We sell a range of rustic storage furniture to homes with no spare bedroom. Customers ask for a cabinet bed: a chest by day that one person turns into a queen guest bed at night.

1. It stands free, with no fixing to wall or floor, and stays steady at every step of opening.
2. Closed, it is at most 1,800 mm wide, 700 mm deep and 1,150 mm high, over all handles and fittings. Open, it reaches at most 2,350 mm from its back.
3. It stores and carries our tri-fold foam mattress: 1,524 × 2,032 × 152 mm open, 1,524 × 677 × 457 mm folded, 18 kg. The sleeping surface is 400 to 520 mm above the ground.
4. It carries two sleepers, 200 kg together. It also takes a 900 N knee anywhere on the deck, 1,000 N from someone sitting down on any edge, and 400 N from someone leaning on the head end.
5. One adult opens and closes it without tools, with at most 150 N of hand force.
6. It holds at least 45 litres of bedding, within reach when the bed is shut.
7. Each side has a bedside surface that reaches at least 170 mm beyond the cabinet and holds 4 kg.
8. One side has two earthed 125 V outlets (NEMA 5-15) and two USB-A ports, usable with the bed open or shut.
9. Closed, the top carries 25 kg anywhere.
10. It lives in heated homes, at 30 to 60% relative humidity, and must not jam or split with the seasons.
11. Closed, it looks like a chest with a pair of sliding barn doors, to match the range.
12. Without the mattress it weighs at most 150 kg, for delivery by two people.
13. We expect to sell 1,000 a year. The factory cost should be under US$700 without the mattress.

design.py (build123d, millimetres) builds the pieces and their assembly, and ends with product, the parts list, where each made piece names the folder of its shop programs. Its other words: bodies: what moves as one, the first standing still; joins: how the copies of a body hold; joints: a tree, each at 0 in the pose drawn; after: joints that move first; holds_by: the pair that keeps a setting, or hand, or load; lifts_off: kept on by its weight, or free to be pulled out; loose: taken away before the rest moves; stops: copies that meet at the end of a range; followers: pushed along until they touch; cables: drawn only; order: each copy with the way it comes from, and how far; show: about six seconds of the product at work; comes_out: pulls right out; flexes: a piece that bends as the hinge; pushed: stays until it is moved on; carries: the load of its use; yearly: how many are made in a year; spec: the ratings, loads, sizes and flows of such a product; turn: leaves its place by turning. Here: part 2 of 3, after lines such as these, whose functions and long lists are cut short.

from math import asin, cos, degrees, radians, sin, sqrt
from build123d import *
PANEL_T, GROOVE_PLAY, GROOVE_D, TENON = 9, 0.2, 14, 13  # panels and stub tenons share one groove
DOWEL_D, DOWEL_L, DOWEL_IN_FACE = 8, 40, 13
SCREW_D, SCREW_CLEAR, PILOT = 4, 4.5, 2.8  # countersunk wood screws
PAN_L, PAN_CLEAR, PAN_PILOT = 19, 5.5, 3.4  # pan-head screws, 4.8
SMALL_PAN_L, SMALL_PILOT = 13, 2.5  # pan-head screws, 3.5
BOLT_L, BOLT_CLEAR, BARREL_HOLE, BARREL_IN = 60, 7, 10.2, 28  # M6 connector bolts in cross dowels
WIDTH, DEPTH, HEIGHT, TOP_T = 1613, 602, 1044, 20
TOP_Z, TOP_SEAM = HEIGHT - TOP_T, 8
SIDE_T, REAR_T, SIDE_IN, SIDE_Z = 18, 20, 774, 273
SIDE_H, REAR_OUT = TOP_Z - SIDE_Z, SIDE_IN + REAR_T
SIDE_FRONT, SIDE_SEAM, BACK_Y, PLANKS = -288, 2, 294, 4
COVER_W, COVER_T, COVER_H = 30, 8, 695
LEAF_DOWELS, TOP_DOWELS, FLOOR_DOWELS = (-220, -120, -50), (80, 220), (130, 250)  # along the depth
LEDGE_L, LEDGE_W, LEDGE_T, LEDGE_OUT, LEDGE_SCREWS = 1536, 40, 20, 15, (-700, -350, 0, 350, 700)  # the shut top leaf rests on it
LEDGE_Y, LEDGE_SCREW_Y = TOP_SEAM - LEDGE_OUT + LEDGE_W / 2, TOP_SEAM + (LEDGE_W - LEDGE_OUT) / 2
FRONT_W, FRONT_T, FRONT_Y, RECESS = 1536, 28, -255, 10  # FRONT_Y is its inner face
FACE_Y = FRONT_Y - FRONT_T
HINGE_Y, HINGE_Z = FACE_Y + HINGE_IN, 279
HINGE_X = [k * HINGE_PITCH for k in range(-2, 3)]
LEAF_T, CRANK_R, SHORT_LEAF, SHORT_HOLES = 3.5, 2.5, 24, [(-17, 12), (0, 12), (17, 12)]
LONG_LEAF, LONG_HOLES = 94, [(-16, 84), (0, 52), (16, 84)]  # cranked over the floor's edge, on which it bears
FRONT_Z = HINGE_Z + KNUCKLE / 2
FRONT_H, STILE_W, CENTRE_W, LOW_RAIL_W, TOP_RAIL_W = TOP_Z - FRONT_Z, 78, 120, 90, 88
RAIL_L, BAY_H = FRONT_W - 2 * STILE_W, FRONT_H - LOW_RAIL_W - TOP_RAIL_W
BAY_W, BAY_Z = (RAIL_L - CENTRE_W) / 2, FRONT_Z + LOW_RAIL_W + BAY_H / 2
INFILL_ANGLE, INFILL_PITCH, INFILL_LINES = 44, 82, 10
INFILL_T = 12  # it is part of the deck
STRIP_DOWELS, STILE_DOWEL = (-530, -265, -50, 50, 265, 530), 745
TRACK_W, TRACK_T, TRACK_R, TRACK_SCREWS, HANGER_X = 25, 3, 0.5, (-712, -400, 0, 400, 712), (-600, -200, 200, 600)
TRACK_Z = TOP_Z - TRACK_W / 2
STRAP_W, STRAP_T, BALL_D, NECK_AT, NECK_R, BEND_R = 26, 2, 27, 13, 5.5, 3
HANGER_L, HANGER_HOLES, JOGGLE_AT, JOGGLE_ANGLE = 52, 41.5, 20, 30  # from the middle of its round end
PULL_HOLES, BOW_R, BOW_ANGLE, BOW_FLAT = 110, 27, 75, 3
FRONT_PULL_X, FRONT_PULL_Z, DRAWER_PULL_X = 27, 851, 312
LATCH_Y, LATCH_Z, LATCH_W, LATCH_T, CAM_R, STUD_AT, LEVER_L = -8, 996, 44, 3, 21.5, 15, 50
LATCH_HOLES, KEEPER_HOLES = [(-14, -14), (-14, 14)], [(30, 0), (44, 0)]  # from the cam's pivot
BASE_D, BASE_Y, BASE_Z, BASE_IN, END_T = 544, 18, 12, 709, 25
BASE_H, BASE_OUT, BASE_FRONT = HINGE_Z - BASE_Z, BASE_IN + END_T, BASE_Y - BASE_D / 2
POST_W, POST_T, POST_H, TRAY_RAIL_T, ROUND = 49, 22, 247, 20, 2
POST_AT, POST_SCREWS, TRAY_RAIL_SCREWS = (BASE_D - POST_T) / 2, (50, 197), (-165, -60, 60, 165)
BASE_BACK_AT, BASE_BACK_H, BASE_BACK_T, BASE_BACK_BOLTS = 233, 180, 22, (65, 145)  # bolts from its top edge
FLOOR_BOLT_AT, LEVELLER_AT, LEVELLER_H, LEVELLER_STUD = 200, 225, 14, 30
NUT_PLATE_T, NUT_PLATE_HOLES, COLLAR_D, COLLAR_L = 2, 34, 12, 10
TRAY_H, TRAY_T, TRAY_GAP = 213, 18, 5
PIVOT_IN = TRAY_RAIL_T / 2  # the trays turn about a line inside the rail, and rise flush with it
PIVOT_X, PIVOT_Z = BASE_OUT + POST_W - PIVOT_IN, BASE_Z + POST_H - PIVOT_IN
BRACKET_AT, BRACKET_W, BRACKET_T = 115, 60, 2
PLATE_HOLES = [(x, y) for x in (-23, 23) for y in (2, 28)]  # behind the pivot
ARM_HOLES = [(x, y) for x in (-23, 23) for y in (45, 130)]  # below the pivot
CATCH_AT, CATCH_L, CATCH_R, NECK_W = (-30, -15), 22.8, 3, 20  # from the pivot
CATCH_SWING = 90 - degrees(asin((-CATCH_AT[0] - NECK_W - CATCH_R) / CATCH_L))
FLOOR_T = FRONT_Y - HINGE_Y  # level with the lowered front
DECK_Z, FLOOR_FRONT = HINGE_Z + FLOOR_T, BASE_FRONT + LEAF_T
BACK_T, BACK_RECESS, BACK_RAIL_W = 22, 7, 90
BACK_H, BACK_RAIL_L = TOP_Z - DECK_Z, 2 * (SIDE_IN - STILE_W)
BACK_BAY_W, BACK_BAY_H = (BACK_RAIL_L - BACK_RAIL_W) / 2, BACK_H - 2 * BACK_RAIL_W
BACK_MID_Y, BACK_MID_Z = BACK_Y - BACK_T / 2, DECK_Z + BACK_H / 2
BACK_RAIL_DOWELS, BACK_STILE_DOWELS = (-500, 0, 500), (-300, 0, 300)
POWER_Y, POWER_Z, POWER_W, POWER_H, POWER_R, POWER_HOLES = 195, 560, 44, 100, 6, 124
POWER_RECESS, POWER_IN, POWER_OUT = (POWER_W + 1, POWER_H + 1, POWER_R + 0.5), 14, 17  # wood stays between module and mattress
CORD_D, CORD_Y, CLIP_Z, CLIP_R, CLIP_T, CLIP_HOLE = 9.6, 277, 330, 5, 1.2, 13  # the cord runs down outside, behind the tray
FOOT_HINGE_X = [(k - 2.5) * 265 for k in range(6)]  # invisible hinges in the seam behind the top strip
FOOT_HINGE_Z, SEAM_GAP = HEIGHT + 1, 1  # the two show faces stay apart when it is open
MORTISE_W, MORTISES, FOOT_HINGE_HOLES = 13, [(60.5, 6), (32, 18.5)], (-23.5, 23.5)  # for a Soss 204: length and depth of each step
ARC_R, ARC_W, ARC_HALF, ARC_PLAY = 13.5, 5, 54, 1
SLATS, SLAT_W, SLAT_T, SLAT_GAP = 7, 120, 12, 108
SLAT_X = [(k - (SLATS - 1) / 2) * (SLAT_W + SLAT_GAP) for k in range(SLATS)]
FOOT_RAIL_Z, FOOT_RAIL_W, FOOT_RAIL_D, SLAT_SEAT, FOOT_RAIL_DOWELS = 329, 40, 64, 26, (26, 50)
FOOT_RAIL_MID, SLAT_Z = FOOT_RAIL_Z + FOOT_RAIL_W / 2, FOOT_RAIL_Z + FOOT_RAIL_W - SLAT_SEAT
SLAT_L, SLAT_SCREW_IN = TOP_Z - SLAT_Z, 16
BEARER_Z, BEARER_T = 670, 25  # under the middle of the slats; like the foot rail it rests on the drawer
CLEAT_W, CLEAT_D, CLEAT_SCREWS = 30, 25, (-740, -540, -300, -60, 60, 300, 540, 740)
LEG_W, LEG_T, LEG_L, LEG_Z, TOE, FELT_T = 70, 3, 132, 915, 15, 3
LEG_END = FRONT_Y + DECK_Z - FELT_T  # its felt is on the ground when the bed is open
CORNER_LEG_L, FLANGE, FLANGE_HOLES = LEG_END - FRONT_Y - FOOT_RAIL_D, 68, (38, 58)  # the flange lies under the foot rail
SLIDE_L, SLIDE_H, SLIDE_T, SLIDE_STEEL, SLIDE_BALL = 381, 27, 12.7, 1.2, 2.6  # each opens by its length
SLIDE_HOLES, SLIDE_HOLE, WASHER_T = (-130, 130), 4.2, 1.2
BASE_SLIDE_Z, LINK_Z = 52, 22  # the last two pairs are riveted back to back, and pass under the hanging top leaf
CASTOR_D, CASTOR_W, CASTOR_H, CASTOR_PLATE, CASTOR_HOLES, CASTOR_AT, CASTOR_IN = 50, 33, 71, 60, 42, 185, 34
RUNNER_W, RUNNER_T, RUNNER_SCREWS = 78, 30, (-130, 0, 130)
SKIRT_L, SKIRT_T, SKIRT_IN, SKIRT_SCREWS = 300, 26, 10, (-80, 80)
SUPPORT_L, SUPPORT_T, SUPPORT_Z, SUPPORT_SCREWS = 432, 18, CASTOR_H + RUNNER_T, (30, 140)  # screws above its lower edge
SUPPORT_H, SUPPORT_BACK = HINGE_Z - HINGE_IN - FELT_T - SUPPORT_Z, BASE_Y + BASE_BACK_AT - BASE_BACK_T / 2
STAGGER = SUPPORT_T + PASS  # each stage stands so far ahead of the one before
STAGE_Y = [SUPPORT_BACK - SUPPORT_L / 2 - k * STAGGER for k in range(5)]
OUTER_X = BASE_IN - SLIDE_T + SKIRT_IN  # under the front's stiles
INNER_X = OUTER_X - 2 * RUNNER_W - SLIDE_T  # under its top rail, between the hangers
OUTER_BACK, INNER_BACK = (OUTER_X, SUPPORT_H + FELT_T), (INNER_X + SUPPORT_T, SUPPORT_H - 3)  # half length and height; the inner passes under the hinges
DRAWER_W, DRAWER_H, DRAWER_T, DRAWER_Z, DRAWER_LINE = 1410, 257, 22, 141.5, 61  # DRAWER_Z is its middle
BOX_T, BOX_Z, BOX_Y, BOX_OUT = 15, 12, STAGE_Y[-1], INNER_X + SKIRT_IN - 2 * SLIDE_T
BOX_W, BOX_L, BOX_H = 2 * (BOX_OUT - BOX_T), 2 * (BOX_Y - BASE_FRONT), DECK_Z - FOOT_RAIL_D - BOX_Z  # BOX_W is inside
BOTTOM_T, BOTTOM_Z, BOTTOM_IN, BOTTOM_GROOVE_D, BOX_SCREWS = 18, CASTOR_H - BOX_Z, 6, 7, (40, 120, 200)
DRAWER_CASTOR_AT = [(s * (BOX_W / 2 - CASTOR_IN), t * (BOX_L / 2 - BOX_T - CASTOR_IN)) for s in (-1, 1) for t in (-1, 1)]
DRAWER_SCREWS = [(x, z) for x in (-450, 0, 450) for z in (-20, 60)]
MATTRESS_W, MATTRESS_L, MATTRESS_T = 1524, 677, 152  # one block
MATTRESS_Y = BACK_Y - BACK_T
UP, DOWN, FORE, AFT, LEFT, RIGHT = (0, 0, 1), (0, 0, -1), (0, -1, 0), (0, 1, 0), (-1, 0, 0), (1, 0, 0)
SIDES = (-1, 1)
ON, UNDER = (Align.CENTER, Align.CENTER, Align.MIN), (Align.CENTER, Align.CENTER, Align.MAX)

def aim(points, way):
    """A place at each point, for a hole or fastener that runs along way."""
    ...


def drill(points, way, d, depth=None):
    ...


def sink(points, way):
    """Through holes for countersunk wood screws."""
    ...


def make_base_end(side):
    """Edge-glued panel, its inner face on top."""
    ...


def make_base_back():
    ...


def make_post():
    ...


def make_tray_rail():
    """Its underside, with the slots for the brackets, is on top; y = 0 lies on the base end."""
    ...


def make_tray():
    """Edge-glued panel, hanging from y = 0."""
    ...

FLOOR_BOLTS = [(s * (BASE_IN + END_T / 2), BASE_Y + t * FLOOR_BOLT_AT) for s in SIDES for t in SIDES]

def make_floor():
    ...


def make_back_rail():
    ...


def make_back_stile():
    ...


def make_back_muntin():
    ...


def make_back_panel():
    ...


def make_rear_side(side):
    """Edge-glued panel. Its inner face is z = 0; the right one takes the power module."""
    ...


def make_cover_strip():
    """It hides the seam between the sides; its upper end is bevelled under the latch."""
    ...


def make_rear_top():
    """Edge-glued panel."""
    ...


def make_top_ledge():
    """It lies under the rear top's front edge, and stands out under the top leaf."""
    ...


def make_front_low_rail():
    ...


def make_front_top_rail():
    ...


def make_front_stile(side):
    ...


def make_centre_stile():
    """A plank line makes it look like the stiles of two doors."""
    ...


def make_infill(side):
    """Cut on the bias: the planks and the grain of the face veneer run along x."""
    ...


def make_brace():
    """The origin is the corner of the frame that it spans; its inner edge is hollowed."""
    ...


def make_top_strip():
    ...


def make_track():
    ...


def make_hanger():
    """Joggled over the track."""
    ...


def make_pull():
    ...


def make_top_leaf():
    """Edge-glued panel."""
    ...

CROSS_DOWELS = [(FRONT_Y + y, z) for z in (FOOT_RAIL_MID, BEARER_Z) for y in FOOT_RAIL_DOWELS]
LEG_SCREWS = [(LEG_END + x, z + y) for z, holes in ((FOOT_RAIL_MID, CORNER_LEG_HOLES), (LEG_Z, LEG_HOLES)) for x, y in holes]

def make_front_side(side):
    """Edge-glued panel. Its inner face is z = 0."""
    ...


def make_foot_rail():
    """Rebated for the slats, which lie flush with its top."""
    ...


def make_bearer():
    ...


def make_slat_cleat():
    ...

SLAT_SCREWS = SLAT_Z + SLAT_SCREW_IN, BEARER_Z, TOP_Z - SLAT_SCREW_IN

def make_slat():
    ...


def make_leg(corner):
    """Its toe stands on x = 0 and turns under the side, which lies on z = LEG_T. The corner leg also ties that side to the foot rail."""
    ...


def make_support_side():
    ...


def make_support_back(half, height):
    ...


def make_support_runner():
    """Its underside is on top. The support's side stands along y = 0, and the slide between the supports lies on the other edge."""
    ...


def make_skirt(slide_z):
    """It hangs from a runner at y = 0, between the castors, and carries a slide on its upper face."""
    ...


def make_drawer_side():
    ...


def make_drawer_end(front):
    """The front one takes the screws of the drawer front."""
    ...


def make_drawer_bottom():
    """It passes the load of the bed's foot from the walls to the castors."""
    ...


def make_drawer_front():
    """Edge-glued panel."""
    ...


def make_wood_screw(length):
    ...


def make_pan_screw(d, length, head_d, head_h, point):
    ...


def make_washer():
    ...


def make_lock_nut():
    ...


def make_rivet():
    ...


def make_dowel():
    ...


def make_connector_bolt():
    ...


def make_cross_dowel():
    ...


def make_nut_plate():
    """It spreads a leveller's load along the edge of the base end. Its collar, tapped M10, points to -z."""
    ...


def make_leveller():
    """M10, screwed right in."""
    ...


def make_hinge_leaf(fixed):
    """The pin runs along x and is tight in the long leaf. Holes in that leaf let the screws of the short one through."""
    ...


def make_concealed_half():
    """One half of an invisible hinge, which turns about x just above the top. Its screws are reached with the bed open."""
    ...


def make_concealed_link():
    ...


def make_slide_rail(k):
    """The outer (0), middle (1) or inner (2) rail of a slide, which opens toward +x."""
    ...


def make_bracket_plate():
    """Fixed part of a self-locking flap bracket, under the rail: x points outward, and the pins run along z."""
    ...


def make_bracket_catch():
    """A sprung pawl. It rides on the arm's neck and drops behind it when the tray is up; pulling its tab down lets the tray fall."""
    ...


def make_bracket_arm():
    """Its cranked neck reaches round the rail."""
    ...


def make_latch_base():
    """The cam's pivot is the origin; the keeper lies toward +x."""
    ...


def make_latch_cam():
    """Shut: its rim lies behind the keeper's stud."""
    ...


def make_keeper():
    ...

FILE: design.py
def make_castor_bracket():
    """It hangs from z = 0 and rolls along y."""
    axle = CASTOR_D / 2 - CASTOR_H
    with BuildPart() as bracket:
        with BuildSketch():
            RectangleRounded(CASTOR_PLATE, CASTOR_PLATE, 5)
            with GridLocations(CASTOR_HOLES, CASTOR_HOLES, 2, 2):
                Circle(3.2, mode=Mode.SUBTRACT)
        extrude(amount=-2)
        with BuildSketch(*[Plane.YZ.offset(s * (CASTOR_W / 2 + 1.5)) for s in SIDES]):
            Polygon((-14, -2), (-7.5, axle - 2), (7.5, axle - 2), (14, -2), align=None)
            with Locations((0, axle)):
                Circle(8)
        extrude(amount=1, both=True)
        with Locations((0, 0, axle)):
            Cylinder(4, CASTOR_W + 10, rotation=(0, 90, 0))
    return bracket.part


def make_castor_wheel():
    with BuildPart() as wheel:
        with Locations(Pos(0, 0, CASTOR_D / 2 - CASTOR_H) * Rot(0, 90, 0)):
            Cylinder(CASTOR_D / 2, CASTOR_W)
            fillet(wheel.edges().filter_by(GeomType.CIRCLE), 3)
            Hole(4.1)
    return wheel.part


def make_felt(length, width):
    with BuildPart() as felt:
        Box(length, width, FELT_T, align=ON)
    return felt.part

def make_power_module():
    """Two NEMA 5-15 outlets and two USB-A ports; its flange lies on z = 0, and its cord grip points to +x."""
    with BuildPart() as module:
        with BuildSketch():
            RectangleRounded(POWER_W + 14, POWER_HOLES + 16, POWER_R)
        extrude(amount=3)
        with BuildSketch(Plane.XY.offset(-POWER_IN)):
            RectangleRounded(POWER_W, POWER_H, POWER_R)
        extrude(amount=POWER_IN + POWER_OUT)
        with Locations(Pos(0, 0, POWER_OUT / 2) * Rot(0, 90, 0)):
            Cylinder(CORD_D / 2 + 2, POWER_W / 2 + 10, align=ON)
        with BuildSketch(Plane.XY.offset(POWER_OUT)):
            with Locations(*[(s * 6.35, t * 30 + 4) for s in SIDES for t in SIDES]):
                Rectangle(2.2, 8)
            with Locations(*[(0, t * 30 - 7.9) for t in SIDES]):
                Circle(2.6)
            with Locations(*[(0, t * 5) for t in SIDES]):
                Rectangle(12.5, 5.1)
        extrude(amount=-22, mode=Mode.SUBTRACT)
        sink([(0, s * POWER_HOLES / 2, 3) for s in SIDES], DOWN)
    return module.part


def make_cord_clip():
    """The cord runs along y, and the screw is at -x."""
    with BuildPart() as clip:
        Box(CLIP_HOLE + 5, 10, 2 * CLIP_T, align=(Align.MAX, Align.CENTER, Align.MIN))
        with Locations(Pos(0, 0, CLIP_R + CLIP_T) * Rot(90, 0, 0)):
            Cylinder(CLIP_R + CLIP_T, 10)
            Hole(CLIP_R)
        drill([(-CLIP_HOLE, 0, 2 * CLIP_T)], DOWN, 4.4)
    return clip.part


def make_plug():
    """NEMA 5-15P; the blades point to -z."""
    with BuildPart() as plug:
        with BuildSketch():
            RectangleRounded(26, 27, 8)
        extrude(amount=26)
        Cylinder(CORD_D / 2 + 2, 46, align=ON)
        with Locations(*[(s * 6.35, 5.2) for s in SIDES]):
            Box(1.52, 6.35, 17.5, align=UNDER)
        with Locations((0, -6.7)):
            Cylinder(2.38, 20.6, align=UNDER)
    return plug.part


def make_mattress_block():
    with BuildPart() as block:
        Box(MATTRESS_W, MATTRESS_T, MATTRESS_L, align=ON)
        fillet(block.edges(), 12)
    return block.part


# ---- Places
def place(origin, x_dir, z_dir):
    return Plane(origin, x_dir, z_dir).location


def facing(x, y, z, turn=0):
    """For a board whose upper face looks forward."""
    return Pos(x, y, z) * Rot(90, 0, 0) * Rot(0, 0, turn)


def flank(s, x, y, z):
    """For a board whose upper face looks outward on side s."""
    return place((s * x, y, z), (0, s, 0), (s, 0, 0))


def inward(x, points):
    """Fasteners at these (y, z) that run inward from x, left side first."""
    return [at for s in SIDES for at in aim([(s * x, y, z) for y, z in points], (-s, 0, 0))]


def outward(x, points):
    return [at * Rot(180, 0, 0) for at in inward(x, points)]


def on_supports(across, along, z):
    """Points on the outer support and then the inner, so far across the runner from the edge on which the side stands."""
    return [(s * (edge + way * across), y + by, z) for edge, way, y in SUPPORTS for s in SIDES for by in along]


SUPPORTS = [(OUTER_X, -1, STAGE_Y[1]), (INNER_X, 1, STAGE_Y[2])]
RUNNERS = [place((s * edge, y, SUPPORT_Z), (0, s * way, 0), DOWN) for edge, way, y in SUPPORTS for s in SIDES]
SKIRTS = [at * Pos(0, SKIRT_IN + SKIRT_T, RUNNER_T) * Rot(-90, 0, 0) * Rot(0, 180, 0) for at in RUNNERS]
SLIDE_AT = [(BASE_IN, BASE_SLIDE_Z), (OUTER_X - RUNNER_W, CASTOR_H + RUNNER_T / 2), (BOX_OUT + 2 * SLIDE_T, LINK_Z), (BOX_OUT + SLIDE_T, LINK_Z)]
SLIDES = [place((s * x, y - STAGGER / 2, z), FORE, (-s, 0, 0)) for (x, z), y in zip(SLIDE_AT, STAGE_Y) for s in SIDES]
SUPPORT_CASTORS = [Pos(at) for at in on_supports(CASTOR_IN, (-CASTOR_AT, CASTOR_AT), CASTOR_H)]
DRAWER_CASTORS = [Pos(x, BOX_Y + y, CASTOR_H) for x, y in DRAWER_CASTOR_AT]
BRACKET_Y = [BASE_Y + t * BRACKET_AT for t in SIDES]
BRACKETS = [place((s * PIVOT_X, y, PIVOT_Z), (s, 0, 0), (0, -s, 0)) for s in SIDES for y in BRACKET_Y]
LATCHES = [place((s * (SIDE_IN + SIDE_T), LATCH_Y, LATCH_Z), AFT, (s, 0, 0)) for s in SIDES]
KEEPERS = [at * Pos(0, 0, REAR_T - SIDE_T) for at in LATCHES]
CORNER_LEGS, LEGS = [[place((s * (SIDE_IN - LEG_T), LEG_END, z), AFT, (s, 0, 0)) for s in SIDES] for z in (FOOT_RAIL_MID, LEG_Z)]
FRONT_PULLS = [facing(s * FRONT_PULL_X, FACE_Y, FRONT_PULL_Z, 90) for s in SIDES]
DRAWER_PULLS = [facing(s * DRAWER_PULL_X, BASE_FRONT - DRAWER_T, DRAWER_Z) for s in SIDES]
HANGERS = [facing(x, FACE_Y, TRACK_Z - HANGER_HOLES, 90) for x in HANGER_X]
POWER, CLIP = flank(1, REAR_OUT, POWER_Y, POWER_Z), flank(1, REAR_OUT, CORD_Y, CLIP_Z)
LEVELLERS = [place((s * (BASE_IN + END_T / 2), BASE_Y + t * LEVELLER_AT, LEVELLER_H), RIGHT, DOWN) for s in SIDES for t in SIDES]
PLUG_AT = (SIDE_IN, 450, 13.5)  # on the ground behind the cabinet


def castor_screws(castors):
    return [at * hole * Pos(0, 0, -2) * Rot(180, 0, 0) for at in castors for hole in GridLocations(CASTOR_HOLES, CASTOR_HOLES, 2, 2)]


def pull_screws(pulls):
    return [at * Pos(s * PULL_HOLES / 2, 0, STRAP_T) for at in pulls for s in SIDES]

def seam_screws(way):
    return aim([(at + x, FRONT_Y + way * SEAM_GAP / 2, TOP_Z + TOP_T / 2) for at in FOOT_HINGE_X for x in FOOT_HINGE_HOLES], (0, way, 0))


def rail_screws(pair, inner):
    """Through the outer or the inner rails of a pair of slides."""
    web = Pos(STAGGER / 2, 0, SLIDE_T - SLIDE_STEEL) * Rot(180, 0, 0) if inner else Pos(-STAGGER / 2, 0, SLIDE_STEEL)
    return [at * Pos(x, 0) * web for at in SLIDES[2 * pair:2 * pair + 2] for x in SLIDE_HOLES]


DOWEL, BOLT, RIVET = "wood dowel 8 x 40, beech, plain", "furniture connector bolt M6 x 60, 4 mm hex socket, zinc steel", "RIVET 4x2.4"
PAN, SHORT_PAN, SMALL_PAN, SLIDE_BOLT = "TAPPING 4.8x19", "TAPPING 4.8x16", "TAPPING 3.5x13", "ISO7045 M4x35"
PAN_HEADS = {PAN: (4.8, PAN_L, 9.1, 3.9, 1.9), SHORT_PAN: (4.8, 16, 9.1, 3.9, 1.9), SMALL_PAN: (3.5, SMALL_PAN_L, 6.6, 2.9, 1.4), SLIDE_BOLT: (4, 35, 8, 3.1, 0.45)}
WASHERS = [at * Pos(0, 0, -SLIDE_STEEL - END_T) * Rot(180, 0, 0) for at in rail_screws(0, inner=False)]
FASTENERS = {  # what it is, or a wood screw's length; and where it goes
    "Base bolt": (BOLT, inward(BASE_OUT, [(BASE_Y + BASE_BACK_AT, HINGE_Z - z) for z in BASE_BACK_BOLTS])),
    "Floor bolt": (BOLT, aim([(x, y, DECK_Z) for x, y in FLOOR_BOLTS], DOWN)),
    "Nut plate screw": (25, [at * Pos(0, s * NUT_PLATE_HOLES / 2) for at in LEVELLERS for s in SIDES]),
    "Post screw": (50, outward(BASE_IN, [(BASE_Y + t * POST_AT, BASE_Z + z) for t in SIDES for z in POST_SCREWS])),
    "Tray rail screw": (50, outward(BASE_IN, [(BASE_Y + y, PIVOT_Z) for y in TRAY_RAIL_SCREWS])),
    "Bracket screw": (16, aim([(s * (PIVOT_X - b), y + a, PIVOT_Z - PIVOT_IN - BRACKET_T) for s in SIDES for y in BRACKET_Y for a, b in PLATE_HOLES], UP)),
    "Tray screw": (16, outward(BASE_OUT + POST_W - TRAY_T - BRACKET_T, [(y + a, PIVOT_Z - b) for y in BRACKET_Y for a, b in ARM_HOLES])),
    "Slide bolt": (SLIDE_BOLT, rail_screws(0, inner=False)),
    "Back dowel": (DOWEL, aim([(x, BACK_MID_Y, DECK_Z) for x in BACK_RAIL_DOWELS], DOWN)),
    "Floor dowel": (DOWEL, outward(SIDE_IN, [(y, DECK_Z - FLOOR_T / 2) for y in FLOOR_DOWELS])),
    "Stile dowel": (DOWEL, outward(SIDE_IN, [(BACK_MID_Y, BACK_MID_Z + z) for z in BACK_STILE_DOWELS])),
    "Top dowel": (DOWEL, aim([(s * (SIDE_IN + REAR_T / 2), y, TOP_Z) for s in SIDES for y in TOP_DOWELS], UP)),
    "Rail dowel": (DOWEL, aim([(x, BACK_MID_Y, TOP_Z) for x in BACK_RAIL_DOWELS], UP)),
    "Ledge screw": (35, aim([(x, LEDGE_SCREW_Y, TOP_Z - LEDGE_T) for x in LEDGE_SCREWS], UP)),
    "Keeper screw": (16, [at * Pos(x, y, LATCH_T) for at in KEEPERS for x, y in KEEPER_HOLES]),
    "Module screw": (16, [POWER * Pos(0, s * POWER_HOLES / 2, 3) for s in SIDES]),
    "Clip screw": (SMALL_PAN, [CLIP * Pos(-CLIP_HOLE, 0, 2 * CLIP_T)]),
    "Long leaf screw": (25, aim([(at + x, HINGE_Y + y, DECK_Z + LEAF_T) for at in HINGE_X for x, y in LONG_HOLES], DOWN)),
    "Short leaf screw": (30, aim([(at + x, HINGE_Y + y, FRONT_Z - LEAF_T) for at in HINGE_X for x, y in SHORT_HOLES], UP)),
    "Strip dowel": (DOWEL, aim([(x, FRONT_Y - FRONT_T / 2, TOP_Z) for x in STRIP_DOWELS], UP)),
    "Corner dowel": (DOWEL, aim([(s * STILE_DOWEL, FRONT_Y - FRONT_T / 2, TOP_Z) for s in SIDES], UP)),
    "Strip screw": (30, seam_screws(-1)),
    "Track screw": (PAN, aim([(x, FACE_Y - TRACK_T, TRACK_Z) for x in TRACK_SCREWS], AFT)),
    "Hanger screw": (PAN, [at * Pos(x, 0, STRAP_T + z) for at in HANGERS for x, z in ((0, 0), (HANGER_HOLES, TRACK_T))]),
    "Front pull screw": (PAN, pull_screws(FRONT_PULLS)),
    "Leaf screw": (30, seam_screws(1)),
    "Leaf dowel": (DOWEL, aim([(s * (SIDE_IN + SIDE_T / 2), y, TOP_Z) for s in SIDES for y in LEAF_DOWELS], UP)),
    "Foot rail dowel": (DOWEL, outward(SIDE_IN, CROSS_DOWELS[:2])),
    "Bearer dowel": (DOWEL, outward(SIDE_IN, CROSS_DOWELS[2:])),
    "Cleat screw": (45, aim([(x, FRONT_Y + SLAT_T + CLEAT_D / 2, TOP_Z - CLEAT_W) for x in CLEAT_SCREWS], UP)),
    "Slat screw": (30, aim([(x, FRONT_Y, z) for x in SLAT_X for z in SLAT_SCREWS], AFT)),
    "Leg screw": (16, outward(SIDE_IN - LEG_T, LEG_SCREWS)),
    "Flange screw": (30, aim([(s * (SIDE_IN - x), FRONT_Y + FOOT_RAIL_D + LEG_T, FOOT_RAIL_MID) for s in SIDES for x in FLANGE_HOLES], FORE)),
    "Latch screw": (16, [at * Pos(x, y, LATCH_T) for at in LATCHES for x, y in LATCH_HOLES]),
    "Support screw": (50, aim([(x, y, z + up) for x, y, z in on_supports(SUPPORT_T / 2, [SUPPORT_L / 2 + SUPPORT_T], SUPPORT_Z) for up in SUPPORT_SCREWS], FORE)),
    "Runner screw": (60, aim(on_supports(SUPPORT_T / 2, RUNNER_SCREWS, CASTOR_H), UP)),
    "Skirt screw": (50, aim(on_supports(SKIRT_IN + SKIRT_T / 2, SKIRT_SCREWS, SUPPORT_Z), DOWN)),
    "Support castor screw": (PAN, castor_screws(SUPPORT_CASTORS)),
    "Inner rail screw": (SMALL_PAN, rail_screws(0, inner=True) + rail_screws(1, inner=True)),
    "Outer rail screw": (SMALL_PAN, rail_screws(1, inner=False) + rail_screws(2, inner=False)),
    "Link rivet": (RIVET, rail_screws(3, inner=False)),
    "Drawer rail screw": (SMALL_PAN, rail_screws(3, inner=True)),
    "Box screw": (50, inward(BOX_OUT, [(BOX_Y + t * (BOX_L - BOX_T) / 2, BOX_Z + z) for t in SIDES for z in BOX_SCREWS])),
    "Drawer castor screw": (SHORT_PAN, castor_screws(DRAWER_CASTORS)),
    "Drawer front screw": (30, aim([(x, BASE_FRONT + BOX_T, DRAWER_Z + z) for x, z in DRAWER_SCREWS], FORE)),
    "Drawer pull screw": (PAN, pull_screws(DRAWER_PULLS)),
}


def each(shape, places):
    return [at * shape for at in places]


def fasteners(name):
    kind, places = FASTENERS[name]
    if kind == DOWEL:  # its place is in the joint, and its long end is in the edge
        return each(make_dowel(), [at * Pos(0, 0, DOWEL_L / 2 - DOWEL_IN_FACE) for at in places])
    if kind in PAN_HEADS:
        return each(make_pan_screw(*PAN_HEADS[kind]), places)
    return each(make_connector_bolt() if kind == BOLT else make_rivet() if kind == RIVET else make_wood_screw(kind), places)


if __name__ == "__main__":
    assembly = Compound(children=[
        flank(1, -BASE_OUT, BASE_Y, BASE_Z) * make_base_end(-1),  # Left base end-1
        flank(-1, -BASE_OUT, BASE_Y, BASE_Z) * make_base_end(1),  # Right base end-1
        facing(0, SUPPORT_BACK + BASE_BACK_T, HINGE_Z) * make_base_back(),  # Base back-1
        *each(make_cross_dowel(), [facing(s * (BASE_IN - BARREL_IN), BASE_Y + BASE_BACK_AT, HINGE_Z - z) for s in SIDES for z in BASE_BACK_BOLTS]),  # Base barrel
        *each(make_cross_dowel(), [place((x, y, HINGE_Z - BARREL_IN), UP, (-x, 0, 0)) for x, y in FLOOR_BOLTS]),  # Floor barrel
        *each(make_nut_plate(), LEVELLERS),  # Nut plate
        *each(make_leveller(), LEVELLERS),  # Leveller
        *each(make_post(), [place((s * (BASE_OUT + POST_W / 2), BASE_Y + t * POST_AT, BASE_Z), (s, 0, 0), UP) for s in SIDES for t in SIDES]),  # Post
        *each(make_tray_rail(), [place((s * BASE_OUT, BASE_Y, BASE_Z + POST_H), (0, s, 0), DOWN) for s in SIDES]),  # Tray rail
        *each(make_tray(), [flank(s, BASE_OUT + POST_W - TRAY_T, BASE_Y, PIVOT_Z - PIVOT_IN - TRAY_GAP) for s in SIDES]),  # Tray
        *each(make_bracket_plate(), BRACKETS),  # Bracket plate
        *each(make_bracket_arm(), BRACKETS),  # Bracket arm
        *each(make_bracket_catch(), BRACKETS),  # Bracket catch
        Pos(0, 0, HINGE_Z) * make_floor(),  # Floor-1
        *each(make_back_rail(), [facing(0, BACK_Y, BACK_MID_Z + s * (BACK_H - BACK_RAIL_W) / 2, 90 + 90 * s) for s in SIDES]),  # Back rail
        *each(make_back_stile(), [facing(s * (SIDE_IN - STILE_W / 2), BACK_Y, BACK_MID_Z, 90 * s) for s in SIDES]),  # Back stile
        facing(0, BACK_Y, BACK_MID_Z, 90) * make_back_muntin(),  # Back muntin-1
        *each(make_back_panel(), [facing(s * (BACK_RAIL_W + BACK_BAY_W) / 2, BACK_Y - BACK_T + BACK_RECESS + PANEL_T, BACK_MID_Z) for s in SIDES]),  # Back panel
        flank(-1, SIDE_IN, 0, SIDE_Z) * make_rear_side(-1),  # Left rear side-1
        flank(1, SIDE_IN, 0, SIDE_Z) * make_rear_side(1),  # Right rear side-1
        *each(make_cover_strip(), [flank(s, REAR_OUT, COVER_W / 2, SIDE_Z) for s in SIDES]),  # Cover strip
        Pos(0, 0, TOP_Z) * make_rear_top(),  # Rear top-1
        Pos(0, LEDGE_Y, TOP_Z - LEDGE_T / 2) * make_top_ledge(),  # Top ledge-1
        *each(make_keeper(), KEEPERS),  # Keeper
        POWER * make_power_module(),  # Power module-1
        CLIP * make_cord_clip(),  # Cord clip-1
        place(PLUG_AT, RIGHT, FORE) * make_plug(),  # Plug-1
        facing(0, FRONT_Y, FRONT_Z + LOW_RAIL_W / 2) * make_front_low_rail(),  # Front low rail-1
        facing(0, FRONT_Y, TOP_Z - TOP_RAIL_W / 2) * make_front_top_rail(),  # Front top rail-1
        facing(-(FRONT_W - STILE_W) / 2, FRONT_Y, FRONT_Z + FRONT_H / 2, -90) * make_front_stile(-1),  # Left front stile-1
        facing((FRONT_W - STILE_W) / 2, FRONT_Y, FRONT_Z + FRONT_H / 2, 90) * make_front_stile(1),  # Right front stile-1
        facing(0, FRONT_Y, BAY_Z, 90) * make_centre_stile(),  # Centre stile-1
        facing(-(CENTRE_W + BAY_W) / 2, FACE_Y + RECESS + INFILL_T, BAY_Z, -INFILL_ANGLE) * make_infill(-1),  # Left infill-1
        facing((CENTRE_W + BAY_W) / 2, FACE_Y + RECESS + INFILL_T, BAY_Z, INFILL_ANGLE) * make_infill(1),  # Right infill-1
        *each(make_brace(), [facing(s * RAIL_L / 2, FACE_Y + RECESS, TOP_Z - TOP_RAIL_W, 135 * s) for s in SIDES]),  # Brace
        Pos(0, FRONT_Y, TOP_Z) * make_top_strip(),  # Top strip-1
        facing(0, FACE_Y, TRACK_Z) * make_track(),  # Track-1
        *each(make_hanger(), HANGERS),  # Hanger
        *each(make_pull(), FRONT_PULLS + DRAWER_PULLS),  # Pull
        *each(make_hinge_leaf(True), [Pos(x, HINGE_Y, HINGE_Z) for x in HINGE_X]),  # Hinge long leaf
        *each(make_hinge_leaf(False), [Pos(x, HINGE_Y, HINGE_Z) for x in HINGE_X]),  # Hinge short leaf
        *each(make_concealed_link(), [Pos(x, FRONT_Y, FOOT_HINGE_Z) for x in FOOT_HINGE_X]),  # Hinge link
        *each(make_concealed_half(), [Pos(x, FRONT_Y, FOOT_HINGE_Z) * Rot(0, 0, 180) for x in FOOT_HINGE_X]),  # Strip hinge half
        *each(make_concealed_half(), [Pos(x, FRONT_Y, FOOT_HINGE_Z) for x in FOOT_HINGE_X]),  # Leaf hinge half

        Pos(0, FRONT_Y, TOP_Z) * make_top_leaf(),  # Top leaf-1
        flank(-1, SIDE_IN, 0, SIDE_Z) * make_front_side(-1),  # Left front side-1
        flank(1, SIDE_IN, 0, SIDE_Z) * make_front_side(1),  # Right front side-1
        facing(0, FRONT_Y, FOOT_RAIL_Z) * make_foot_rail(),  # Foot rail-1
        facing(0, FRONT_Y, BEARER_Z) * make_bearer(),  # Bearer-1
        facing(0, FRONT_Y + SLAT_T + CLEAT_D, TOP_Z) * make_slat_cleat(),  # Slat cleat-1
        *each(make_slat(), [facing(x, FRONT_Y + SLAT_T / 2, SLAT_Z + SLAT_L / 2, 90) for x in SLAT_X]),  # Slat
        *each(make_leg(True), CORNER_LEGS),  # Corner leg
        *each(make_leg(False), LEGS),  # Leg
        *each(make_felt(TOE - LEG_T, LEG_W), [at * Pos(0, 0, (TOE + LEG_T) / 2) * Rot(0, 90, 0) for at in CORNER_LEGS + LEGS]),  # Leg felt
        *each(make_latch_base(), LATCHES),  # Latch base
        *each(make_latch_cam(), LATCHES),  # Latch cam
        *each(make_support_runner(), RUNNERS),  # Support runner
        *each(make_support_side(), [place((x - SUPPORT_T / 2, y, z), AFT, RIGHT) for x, y, z in on_supports(SUPPORT_T / 2, [0], SUPPORT_Z)]),  # Support side
        *each(make_felt(SUPPORT_T, SUPPORT_L), [Pos(at) for at in on_supports(SUPPORT_T / 2, [0], SUPPORT_Z + SUPPORT_H)]),  # Support felt
        facing(0, STAGE_Y[1] + SUPPORT_L / 2 + SUPPORT_T, SUPPORT_Z) * make_support_back(*OUTER_BACK),  # Outer support back-1
        facing(0, STAGE_Y[2] + SUPPORT_L / 2 + SUPPORT_T, SUPPORT_Z) * make_support_back(*INNER_BACK),  # Inner support back-1
        *each(make_skirt(BASE_SLIDE_Z), SKIRTS[:2]),  # Outer skirt
        *each(make_skirt(LINK_Z), SKIRTS[2:]),  # Inner skirt
        *each(make_slide_rail(0), SLIDES),  # Outer rail
        *each(make_slide_rail(1), SLIDES),  # Middle rail
        *each(make_slide_rail(2), SLIDES),  # Inner rail
        *each(make_washer(), WASHERS),  # Slide washer
        *each(make_lock_nut(), [at * Pos(0, 0, WASHER_T) for at in WASHERS]),  # Slide nut
        *each(make_castor_bracket(), SUPPORT_CASTORS + DRAWER_CASTORS),  # Castor
        *each(make_castor_wheel(), SUPPORT_CASTORS + DRAWER_CASTORS),  # Wheel
        *each(make_drawer_side(), [flank(-s, -BOX_OUT, BOX_Y, BOX_Z) for s in SIDES]),  # Drawer side
        place((0, BASE_FRONT, BOX_Z), LEFT, AFT) * make_drawer_end(True),  # Drawer inner front-1
        facing(0, BASE_FRONT + BOX_L, BOX_Z) * make_drawer_end(False),  # Drawer back-1
        Pos(0, BOX_Y, BOX_Z + BOTTOM_Z) * make_drawer_bottom(),  # Drawer bottom-1
        facing(0, BASE_FRONT, DRAWER_Z) * make_drawer_front(),  # Drawer front-1
        *each(make_mattress_block(), [Pos(0, MATTRESS_Y - (k + 0.5) * MATTRESS_T, DECK_Z) for k in range(3)]),  # Mattress block
        *fasteners("Base bolt"),  # Base bolt
        *fasteners("Floor bolt"),  # Floor bolt
        *fasteners("Nut plate screw"),  # Nut plate screw
        *fasteners("Post screw"),  # Post screw
        *fasteners("Tray rail screw"),  # Tray rail screw
        *fasteners("Bracket screw"),  # Bracket screw
        *fasteners("Tray screw"),  # Tray screw
        *fasteners("Slide bolt"),  # Slide bolt
        *fasteners("Back dowel"),  # Back dowel
        *fasteners("Floor dowel"),  # Floor dowel
        *fasteners("Stile dowel"),  # Stile dowel
        *fasteners("Top dowel"),  # Top dowel
        *fasteners("Rail dowel"),  # Rail dowel
        *fasteners("Ledge screw"),  # Ledge screw
        *fasteners("Keeper screw"),  # Keeper screw
        *fasteners("Module screw"),  # Module screw
        *fasteners("Clip screw"),  # Clip screw
        *fasteners("Long leaf screw"),  # Long leaf screw
        *fasteners("Short leaf screw"),  # Short leaf screw
        *fasteners("Strip dowel"),  # Strip dowel
        *fasteners("Corner dowel"),  # Corner dowel
        *fasteners("Strip screw"),  # Strip screw
        *fasteners("Track screw"),  # Track screw
        *fasteners("Hanger screw"),  # Hanger screw
        *fasteners("Front pull screw"),  # Front pull screw
        *fasteners("Leaf screw"),  # Leaf screw
        *fasteners("Leaf dowel"),  # Leaf dowel
        *fasteners("Foot rail dowel"),  # Foot rail dowel
        *fasteners("Bearer dowel"),  # Bearer dowel
        *fasteners("Cleat screw"),  # Cleat screw
        *fasteners("Slat screw"),  # Slat screw
        *fasteners("Leg screw"),  # Leg screw
        *fasteners("Flange screw"),  # Flange screw
        *fasteners("Latch screw"),  # Latch screw
        *fasteners("Support screw"),  # Support screw
        *fasteners("Runner screw"),  # Runner screw
        *fasteners("Skirt screw"),  # Skirt screw
        *fasteners("Support castor screw"),  # Support castor screw
        *fasteners("Inner rail screw"),  # Inner rail screw
        *fasteners("Outer rail screw"),  # Outer rail screw
        *fasteners("Link rivet"),  # Link rivet
        *fasteners("Drawer rail screw"),  # Drawer rail screw
        *fasteners("Box screw"),  # Box screw
        *fasteners("Drawer castor screw"),  # Drawer castor screw
        *fasteners("Drawer front screw"),  # Drawer front screw
        *fasteners("Drawer pull screw"),  # Drawer pull screw
    ])


# ---- The product
def copies(name, first=1, last=None):
    """The names of a piece's copies; all of them, for a fastener."""
    return [f"{name}-{k}" for k in range(first, (last or (len(FASTENERS[name][1]) if name in FASTENERS else first)) + 1)]


def every(*names):
    return [copy for name in names for copy in copies(name)]


def share(k, *names):
    """The first (1) or second (2) half of these fasteners' copies."""
    return [copy for name in names for n, copy in enumerate(copies(name)) if 2 * n // len(copies(name)) == k - 1]


def two(k, *names):
    """The k-th pair of copies of these pieces."""
    return [copy for name in names for copy in copies(name, 2 * k - 1, 2 * k)]


def put(names, way, travel=60):
    return {"put": [names] if isinstance(names, str) else names, "from": list(way), "travel": travel}


def drive(*names, half=None):
    """A step for each direction from which these fasteners, or half of them, are driven. A dowel goes into the edge first."""
    steps = []
    for name in names:
        kind, places = FASTENERS[name]
        sign = -1 if kind == DOWEL else 1
        ways = {copy: tuple(round(sign * c) for c in Plane(at).z_dir) for copy, at in zip(copies(name), places) if not half or copy in share(half, name)}
        steps += [put([copy for copy in ways if ways[copy] == way], way, 70) for way in dict.fromkeys(ways.values())]
    return steps


def pair(left, right, travel=60):
    return [put(left, LEFT, travel), put(right, RIGHT, travel)]


def inside(left, right):
    return pair(right, left, 20)


def slide(k):
    """The outer and middle rail of the k-th pair of slides, left and right. Their inner rails are unclipped, and fitted to the next stage."""
    return [[f"Outer rail-{n}", f"Middle rail-{n}"] for n in (2 * k - 1, 2 * k)]


def glue(first, *others):
    return [[first, other, "glue"] for other in others]


def dowelled(name, *joints):
    """Glues the dowels, in equal shares, into each pair of pieces."""
    dowels = copies(name)
    return [join for k, dowel in enumerate(dowels) for join in glue(dowel, *joints[k * len(joints) // len(dowels)])]


def rolled_out(*pairs):
    """These pairs of slides fully open, and how far each wheel has turned by then."""
    wheels = {f"wheel {k}": round(degrees(2 * min(max(pairs), at) * SLIDE_L / CASTOR_D)) for k, at in enumerate(WHEEL_STAGES, 1)}
    return {**{name: SLIDE_L / 2 for name, (n, _) in RUNNING.items() if (n + 1) // 2 in pairs}, **wheels}


def made(material, finish, *names):
    return {name: {"folder": name.lower().replace(" ", "_"), "material": material, "finish": finish} for name in names}


def unit(what, material, finish, **parts):
    """The parts of a bought unit, each with its grams."""
    return {name.replace("_", " "): {"bought": what, "material": material, "finish": finish, "grams": grams} for name, grams in parts.items()}


def thread(male, d, pitch, start, end):
    return {"male": male, "d": d, "pitch": pitch, "from": start, "to": end}


SOLID_WOOD, STAIN = "acacia", "teak"
CASTOR = "compact heavy-duty castor, fixed, nylon wheel 50 x 33, plate 60 x 60, 150 kg"
pieces = {
    **made(SOLID_WOOD, STAIN, "Left base end", "Right base end", "Base back", "Post", "Tray rail", "Tray", "Back rail", "Back stile", "Back muntin",
           "Left rear side", "Right rear side", "Cover strip", "Rear top", "Front low rail", "Front top rail", "Left front stile", "Right front stile", "Centre stile", "Brace", "Top strip",
           "Top leaf", "Left front side", "Right front side", "Foot rail", "Support runner", "Outer skirt", "Inner skirt", "Drawer front", "Top ledge"),
    **made("plywood", STAIN, "Floor", "Back panel", "Left infill", "Right infill", "Support side", "Outer support back", "Inner support back"),
    **made("plywood", "plywood", "Drawer side", "Drawer inner front", "Drawer back", "Drawer bottom"),
    **made("pine", "pine", "Slat", "Bearer", "Slat cleat"),
    **made("mild steel S235", "black paint", "Hanger", "Pull", "Leg", "Corner leg"),
    **made("aluminium 6063-T6", "black paint", "Track"),  # it carries nothing, and lies at the end of the lift
    **unit("barrel nut M6, 10 x 18, steel", "mild steel S235", "zinc steel", Base_barrel=9, Floor_barrel=9),
    **unit("screw-on nut plate M10, 50 x 20 x 2, for furniture feet", "zinc steel", "zinc steel", Nut_plate=17),
    **unit("furniture leveller M10 x 30, plastic base 30 x 14, 150 kg", "zinc steel", "black plastic", Leveller=26),
    **unit("self-locking folding flap bracket 140, sprung catch at 90 degrees, 20 kg a pair", "zinc steel", "black paint", Bracket_plate=55, Bracket_arm=140, Bracket_catch=8),
    **unit("cranked wrap-round hinge 52 wide for a 25 mm board, 3.5 mm steel, pin 5", "structural steel S355", "zinc steel", Hinge_long_leaf=185, Hinge_short_leaf=40),
    **unit("invisible hinge, Soss 204 pattern, 60 x 13, 180 degrees", "zinc steel", "zinc steel", Strip_hinge_half=40, Leaf_hinge_half=40, Hinge_link=6),
    **unit("ball-bearing drawer slide 27 x 381, full extension, with end stops and release catch", "zinc steel", "zinc steel", Outer_rail=135, Middle_rail=130, Inner_rail=85),
    **unit("large or penny washer M4, 16 x 1.2, zinc steel", "mild steel S235", "zinc steel", Slide_washer=1.8),
    "Slide nut": {"bought": "ISO10511 M4"},
    **unit("self-adhesive felt strip 18 x 3, cut to length", "felt", "brown fabric", Support_felt=6),
    **unit("self-adhesive felt pad 70 x 12 x 3", "felt", "brown fabric", Leg_felt=0.6),
    **unit("sash latch 44, half-turn cam, black", "zinc alloy", "black paint", Latch_base=32, Latch_cam=42),
    **unit("keeper for sash latch 44, black", "zinc alloy", "black paint", Keeper=22),
    **unit(CASTOR, "zinc steel", "zinc steel", Castor=150),
    **unit(CASTOR, "PA6", "black plastic", Wheel=70),
    **unit("semi-recessed power module 125 V 15 A, two NEMA 5-15R and two USB-A 5 V, with breaker and cord grip", "PC V0", "black plastic", Power_module=180),
    **unit("screw-on nylon cord clip for a 10 mm cord, black", "PA6", "black plastic", Cord_clip=0.9),
    **unit("moulded plug NEMA 5-15P on 1.8 m of SJT 14/3, 15 A", "pvc", "black plastic", Plug=27),
    **unit("tri-fold queen foam mattress 1524 x 2032 x 152", "foam", "white fabric", Mattress_block=6000),
}
for name, (kind, _) in FASTENERS.items():
    pieces[name] = {
        DOWEL: {"bought": DOWEL, "material": "beech", "finish": "beech", "grams": 1.4},
        BOLT: {"bought": BOLT, "material": "zinc steel", "finish": "zinc steel", "grams": 12, "threads": [thread(True, 6, 1, [0, 0, -BOLT_L], [0, 0, -BOLT_L / 2])]},
        PAN: {"bought": PAN, "finish": "black paint"},
    }.get(kind, {"bought": kind if isinstance(kind, str) else f"WOOD {SCREW_D}x{kind}", "finish": "blackened steel"})
for name in "Base barrel", "Floor barrel":
    pieces[name]["threads"] = [thread(False, 6, 1, [-5, 0, 0], [5, 0, 0])]
pieces["Mattress block"]["prop"] = True
pieces["Nut plate"]["threads"] = [thread(False, 10, 1.5, [0, 0, -NUT_PLATE_T - COLLAR_L], [0, 0, 0])]
pieces["Leveller"]["threads"] = [thread(True, 10, 1.5, [0, 0, 0], [0, 0, -LEVELLER_STUD])]

UNLATCHED = {"left latch": 180, "right latch": 180}
STAGES = ["cabinet", "cabinet", "outer support", "outer support", "inner support", "inner support", "left link", "right link"]  # what each slide's outer rail is on
RUNNING = {  # each body that runs, with its slide and the body that it runs on
    **{f"middle rail {n}": (n, on) for n, on in enumerate(STAGES, 1)},
    **{name: (n, f"middle rail {n}") for n, name in ((2, "outer support"), (4, "inner support"), (5, "left link"), (6, "right link"), (8, "drawer"))},
}
WHEELS, WHEEL_STAGES = SUPPORT_CASTORS + DRAWER_CASTORS, [1] * 4 + [2] * 4 + [4] * 4
ROLLED_OUT = {name: SLIDE_L / 2 for name in RUNNING}
RIGHT_SLIDES = {name: SLIDE_L / 2 for name, (n, _) in RUNNING.items() if n % 2 == 0}  # the left ones run with them
LOWERED = {**UNLATCHED, **ROLLED_OUT, "front": 90}
OPEN = {**LOWERED, "foot": 180}
HANDS, SUPPORT_NAMES = list(zip(SIDES, ("left", "right"), (1, 2))), [(1, "Outer"), (2, "Inner")]
FOLD_Y, MATTRESS_OUT = MATTRESS_Y - MATTRESS_T, 3 * MATTRESS_T
CORD_X, CORD_BEND = REAR_OUT + CLIP_R + CLIP_T, CORD_Y - POWER_Y - POWER_W / 2 - 10

product = {
    "name": "Queen cabinet bed",
    "yearly": 1000,
    "pieces": pieces,
    "bodies": {
        "cabinet": ["Floor-1"],
        "front": every("Front low rail", "Front top rail", "Left front stile", "Right front stile", "Centre stile", "Left infill", "Right infill", "Top strip", "Track",
                       "Short leaf screw", "Strip dowel", "Corner dowel", "Strip screw", "Track screw", "Hanger screw", "Front pull screw")
        + two(1, "Brace", "Pull") + copies("Hanger", 1, 4) + copies("Hinge short leaf", 1, 5) + copies("Strip hinge half", 1, 6),
        "links": copies("Hinge link", 1, 6),
        "foot": every("Top leaf", "Left front side", "Right front side", "Foot rail", "Bearer", "Slat cleat", "Leaf screw", "Leaf dowel", "Foot rail dowel", "Bearer dowel",
                      "Cleat screw", "Slat screw", "Leg screw", "Flange screw", "Latch screw")
        + copies("Slat", 1, SLATS) + two(1, "Leg", "Corner leg", "Latch base") + copies("Leg felt", 1, 4) + copies("Leaf hinge half", 1, 6),
        **{f"{name.lower()} support": [f"{name} support back-1", *two(1, f"{name} skirt"), *two(k, "Support runner", "Support side", "Support felt", "Inner rail"), *two(k + 1, "Outer rail"),
                                       *copies("Castor", 4 * k - 3, 4 * k), *share(k, "Support screw", "Runner screw", "Skirt screw", "Support castor screw", "Inner rail screw", "Outer rail screw")]
           for k, name in SUPPORT_NAMES},
        "drawer": every("Drawer inner front", "Drawer back", "Drawer bottom", "Drawer front", "Box screw", "Drawer rail screw", "Drawer castor screw", "Drawer front screw", "Drawer pull screw")
        + two(1, "Drawer side") + two(4, "Inner rail") + two(2, "Pull") + copies("Castor", 9, 12),
        **{f"{hand} link": [f"Inner rail-{4 + k}", f"Outer rail-{6 + k}", *share(k, "Link rivet")] for _, hand, k in HANDS},
        **{f"middle rail {n}": [f"Middle rail-{n}"] for n in range(1, len(SLIDES) + 1)},
        **{f"catch {k}": [f"Bracket catch-{k}"] for k in range(1, 5)},
        **{f"{hand} tray": [f"Tray-{k}", *two(k, "Bracket arm"), *share(k, "Tray screw")] for _, hand, k in HANDS},
        **{f"{hand} latch": [f"Latch cam-{k}"] for _, hand, k in HANDS},
        **{f"wheel {k}": [f"Wheel-{k}"] for k in range(1, len(WHEELS) + 1)},
        **{f"mattress {k}": [f"Mattress block-{k}"] for k in (1, 2, 3)},
    },
    "joins": [
        *dowelled("Back dowel", ["Floor-1", "Back rail-1"]),
        *dowelled("Floor dowel", ["Floor-1", "Left rear side-1"], ["Floor-1", "Right rear side-1"]),
        *dowelled("Stile dowel", ["Back stile-1", "Left rear side-1"], ["Back stile-2", "Right rear side-1"]),
        *dowelled("Top dowel", ["Rear top-1", "Left rear side-1"], ["Rear top-1", "Right rear side-1"]),
        *dowelled("Rail dowel", ["Rear top-1", "Back rail-2"]),
        *dowelled("Strip dowel", ["Top strip-1", "Front top rail-1"]),
        *dowelled("Corner dowel", ["Top strip-1", "Left front stile-1"], ["Top strip-1", "Right front stile-1"]),
        *dowelled("Leaf dowel", ["Top leaf-1", "Left front side-1"], ["Top leaf-1", "Right front side-1"]),
        *dowelled("Foot rail dowel", ["Foot rail-1", "Left front side-1"], ["Foot rail-1", "Right front side-1"]),
        *dowelled("Bearer dowel", ["Bearer-1", "Left front side-1"], ["Bearer-1", "Right front side-1"]),
        *[join for rail in copies("Back rail", 1, 2) for join in glue(rail, "Back stile-1", "Back stile-2", "Back muntin-1", "Back panel-1", "Back panel-2")],
        *[join for rail in every("Front low rail", "Front top rail") for join in glue(rail, *every("Left front stile", "Right front stile", "Centre stile", "Left infill", "Right infill"))],
        *glue("Front top rail-1", "Top strip-1"), *glue("Slat cleat-1", "Top leaf-1"), *glue("Top ledge-1", "Rear top-1"),
        *glue("Drawer bottom-1", "Drawer side-1", "Drawer side-2", "Drawer inner front-1", "Drawer back-1"),
        *glue("Tray rail-1", "Left base end-1"), *glue("Tray rail-2", "Right base end-1"),
        *[join for k in range(1, 5) for join in glue(f"Support side-{k}", f"Support runner-{k}", f"Support felt-{k}")],
        *[[skirt, f"Support runner-{k}", "glue"] for k, skirt in enumerate(two(1, "Outer skirt", "Inner skirt"), 1)],
        *[[leg, f"Leg felt-{k}", "glue"] for k, leg in enumerate(two(1, "Corner leg", "Leg"), 1)],
        *glue("Brace-1", "Left infill-1"), *glue("Brace-2", "Right infill-1"),
        *glue("Cover strip-1", "Left rear side-1"), *glue("Cover strip-2", "Right rear side-1"),
    ],
    "joints": [
        # Supports and drawer stand on their own castors. Each slide's stop draws the next stage out, so the drawer ends its way only when both supports are out
        *[{"name": name, "type": "slide", "on": on, "moves": name, "at": list((SLIDES[n - 1] * Pos(0, 0, SLIDE_T / 2)).position), "axis": FORE, "range": [0, SLIDE_L / 2],
           **({"after": RIGHT_SLIDES} if n % 2 else {})} for name, (n, on) in RUNNING.items()],
        # Front and foot have no spring or stay: two hands lower and lift them, with up to 200 N at the edge
        {"name": "front", "type": "hinge", "on": "cabinet", "moves": "front", "at": [0, HINGE_Y, HINGE_Z], "axis": RIGHT, "range": [0, 90], "after": {**UNLATCHED, **ROLLED_OUT}, "holds_by": "hand"},
        {"name": "foot", "type": "hinge", "on": "front", "moves": "foot", "at": [0, FRONT_Y, FOOT_HINGE_Z], "axis": RIGHT, "range": [0, 180], "after": LOWERED, "holds_by": "hand"},
        {"name": "links", "type": "hinge", "on": "front", "moves": "links", "at": [0, FRONT_Y, FOOT_HINGE_Z], "axis": RIGHT, "range": [-ARC_PLAY, 90 + ARC_PLAY]},
        *[{"name": f"{hand} latch", "type": "hinge", "on": "foot", "moves": f"{hand} latch", "at": [s * (SIDE_IN + SIDE_T), LATCH_Y, LATCH_Z], "axis": LEFT, "range": [0, 180],
           "holds_by": [f"Latch base-{k}", f"Latch cam-{k}"]} for s, hand, k in HANDS],
        *[{"name": f"{hand} tray", "type": "hinge", "on": "cabinet", "moves": f"{hand} tray", "at": [s * PIVOT_X, BASE_Y, PIVOT_Z], "axis": [0, -s, 0], "range": [0, 90],
           "holds_by": [f"Bracket catch-{2 * k}", f"Bracket arm-{2 * k}"]} for s, hand, k in HANDS],

        *[{"name": f"catch {k}", "type": "hinge", "on": "cabinet", "moves": f"catch {k}", "at": list((at * Pos(*CATCH_AT)).position), "axis": list(Plane(at).z_dir), "range": [0, CATCH_SWING]}
          for k, at in enumerate(BRACKETS, 1)],
        *[{"name": f"wheel {k}", "type": "hinge", "on": ("outer support", "inner support", "drawer")[(k - 1) // 4], "moves": f"wheel {k}", "at": [at.position.X, at.position.Y, CASTOR_D / 2], "axis": RIGHT}
          for k, at in enumerate(WHEELS, 1)],
        # The mattress has no joint with the bed: it stands loose and is pulled out by hand. What bends at its folds is the cloth cover
        {"name": "mattress", "type": "turn-slide", "on": "cabinet", "moves": "mattress 1", "at": [0, FOLD_Y, DECK_Z], "axis": FORE, "about": RIGHT, "comes_out": True, "lifts_off": True, "loose": True,
         "range": {"slide": [-MATTRESS_T, MATTRESS_OUT], "turn": [0, 90]}, "after": {**OPEN, "mattress.slide": MATTRESS_OUT, "mattress.turn": 90, "first fold": 180}},
        {"name": "first fold", "type": "hinge", "on": "mattress 1", "moves": "mattress 2", "at": [0, FOLD_Y, DECK_Z + MATTRESS_L], "axis": LEFT, "range": [0, 180],
         "flexes": "Mattress block-2", "after": {**OPEN, "mattress.slide": MATTRESS_OUT}},
        {"name": "second fold", "type": "hinge", "on": "mattress 2", "moves": "mattress 3", "at": [0, FOLD_Y - MATTRESS_T, DECK_Z], "axis": RIGHT, "range": [0, 180],
         "flexes": "Mattress block-3", "after": {**OPEN, "mattress.turn": 90, "first fold": 180}},
    ],
    "stops": [
        {"joint": "front", "at": 0, "between": ["Top leaf-1", "Rear top-1"]},
        {"joint": "front", "at": 90, "between": ["Front top rail-1", "Support felt-3"]},
        {"joint": "foot", "at": 0, "between": ["Foot rail-1", "Front low rail-1"]},
        {"joint": "foot", "at": 180, "between": ["Foot rail-1", "Drawer side-1"]},  # the four legs meet the ground here too
    ],
    "followers": [{"joint": "links", "between": ["Hinge link-1", "Leaf hinge half-1"], "pushed": True},
                  *[{"joint": f"catch {k}", "between": [f"Bracket catch-{k}", f"Bracket arm-{k}"], "toward": 1} for k in range(1, 5)]],
    "cables": [{"d": CORD_D, "finish": "black rubber", "through": [
        ["cabinet", [REAR_OUT + POWER_OUT / 2, CORD_Y - CORD_BEND, POWER_Z], AFT], ["cabinet", [CORD_X, CORD_Y, POWER_Z - CORD_BEND], DOWN],
        ["cabinet", [CORD_X, CORD_Y, CLIP_Z], DOWN], ["cabinet", [CORD_X, CORD_Y, 2 * CORD_BEND], DOWN], ["cabinet", [PLUG_AT[0], PLUG_AT[1] - 46, PLUG_AT[2]], AFT]]}],
    "order": [
        {"put": ["Base back-1"]}, put(copies("Base barrel", 1, 4), FORE), *pair("Left base end-1", "Right base end-1"), *drive("Base bolt"),
        put(copies("Floor barrel", 1, 2), RIGHT), put(copies("Floor barrel", 3, 4), LEFT), put(copies("Nut plate", 1, 4), DOWN), *drive("Nut plate screw"), put(copies("Leveller", 1, 4), DOWN),
        *inside(*slide(1)), *drive("Slide bolt"), *pair(two(1, "Slide washer"), two(2, "Slide washer")), *pair(two(1, "Slide nut"), two(2, "Slide nut")),
        *[{"group": f"{hand} tray", "steps": [
            {"put": [f"Tray rail-{k}"]}, put(two(k, "Bracket plate", "Bracket arm", "Bracket catch"), DOWN),
            *drive("Bracket screw", half=k), put(f"Tray-{k}", (s, 0, 0)), *drive("Tray screw", half=k)]} for s, hand, k in HANDS],
        *pair(copies("Post", 1, 2), copies("Post", 3, 4)), *drive("Post screw"), *pair("@left tray", "@right tray"), *drive("Tray rail screw"),
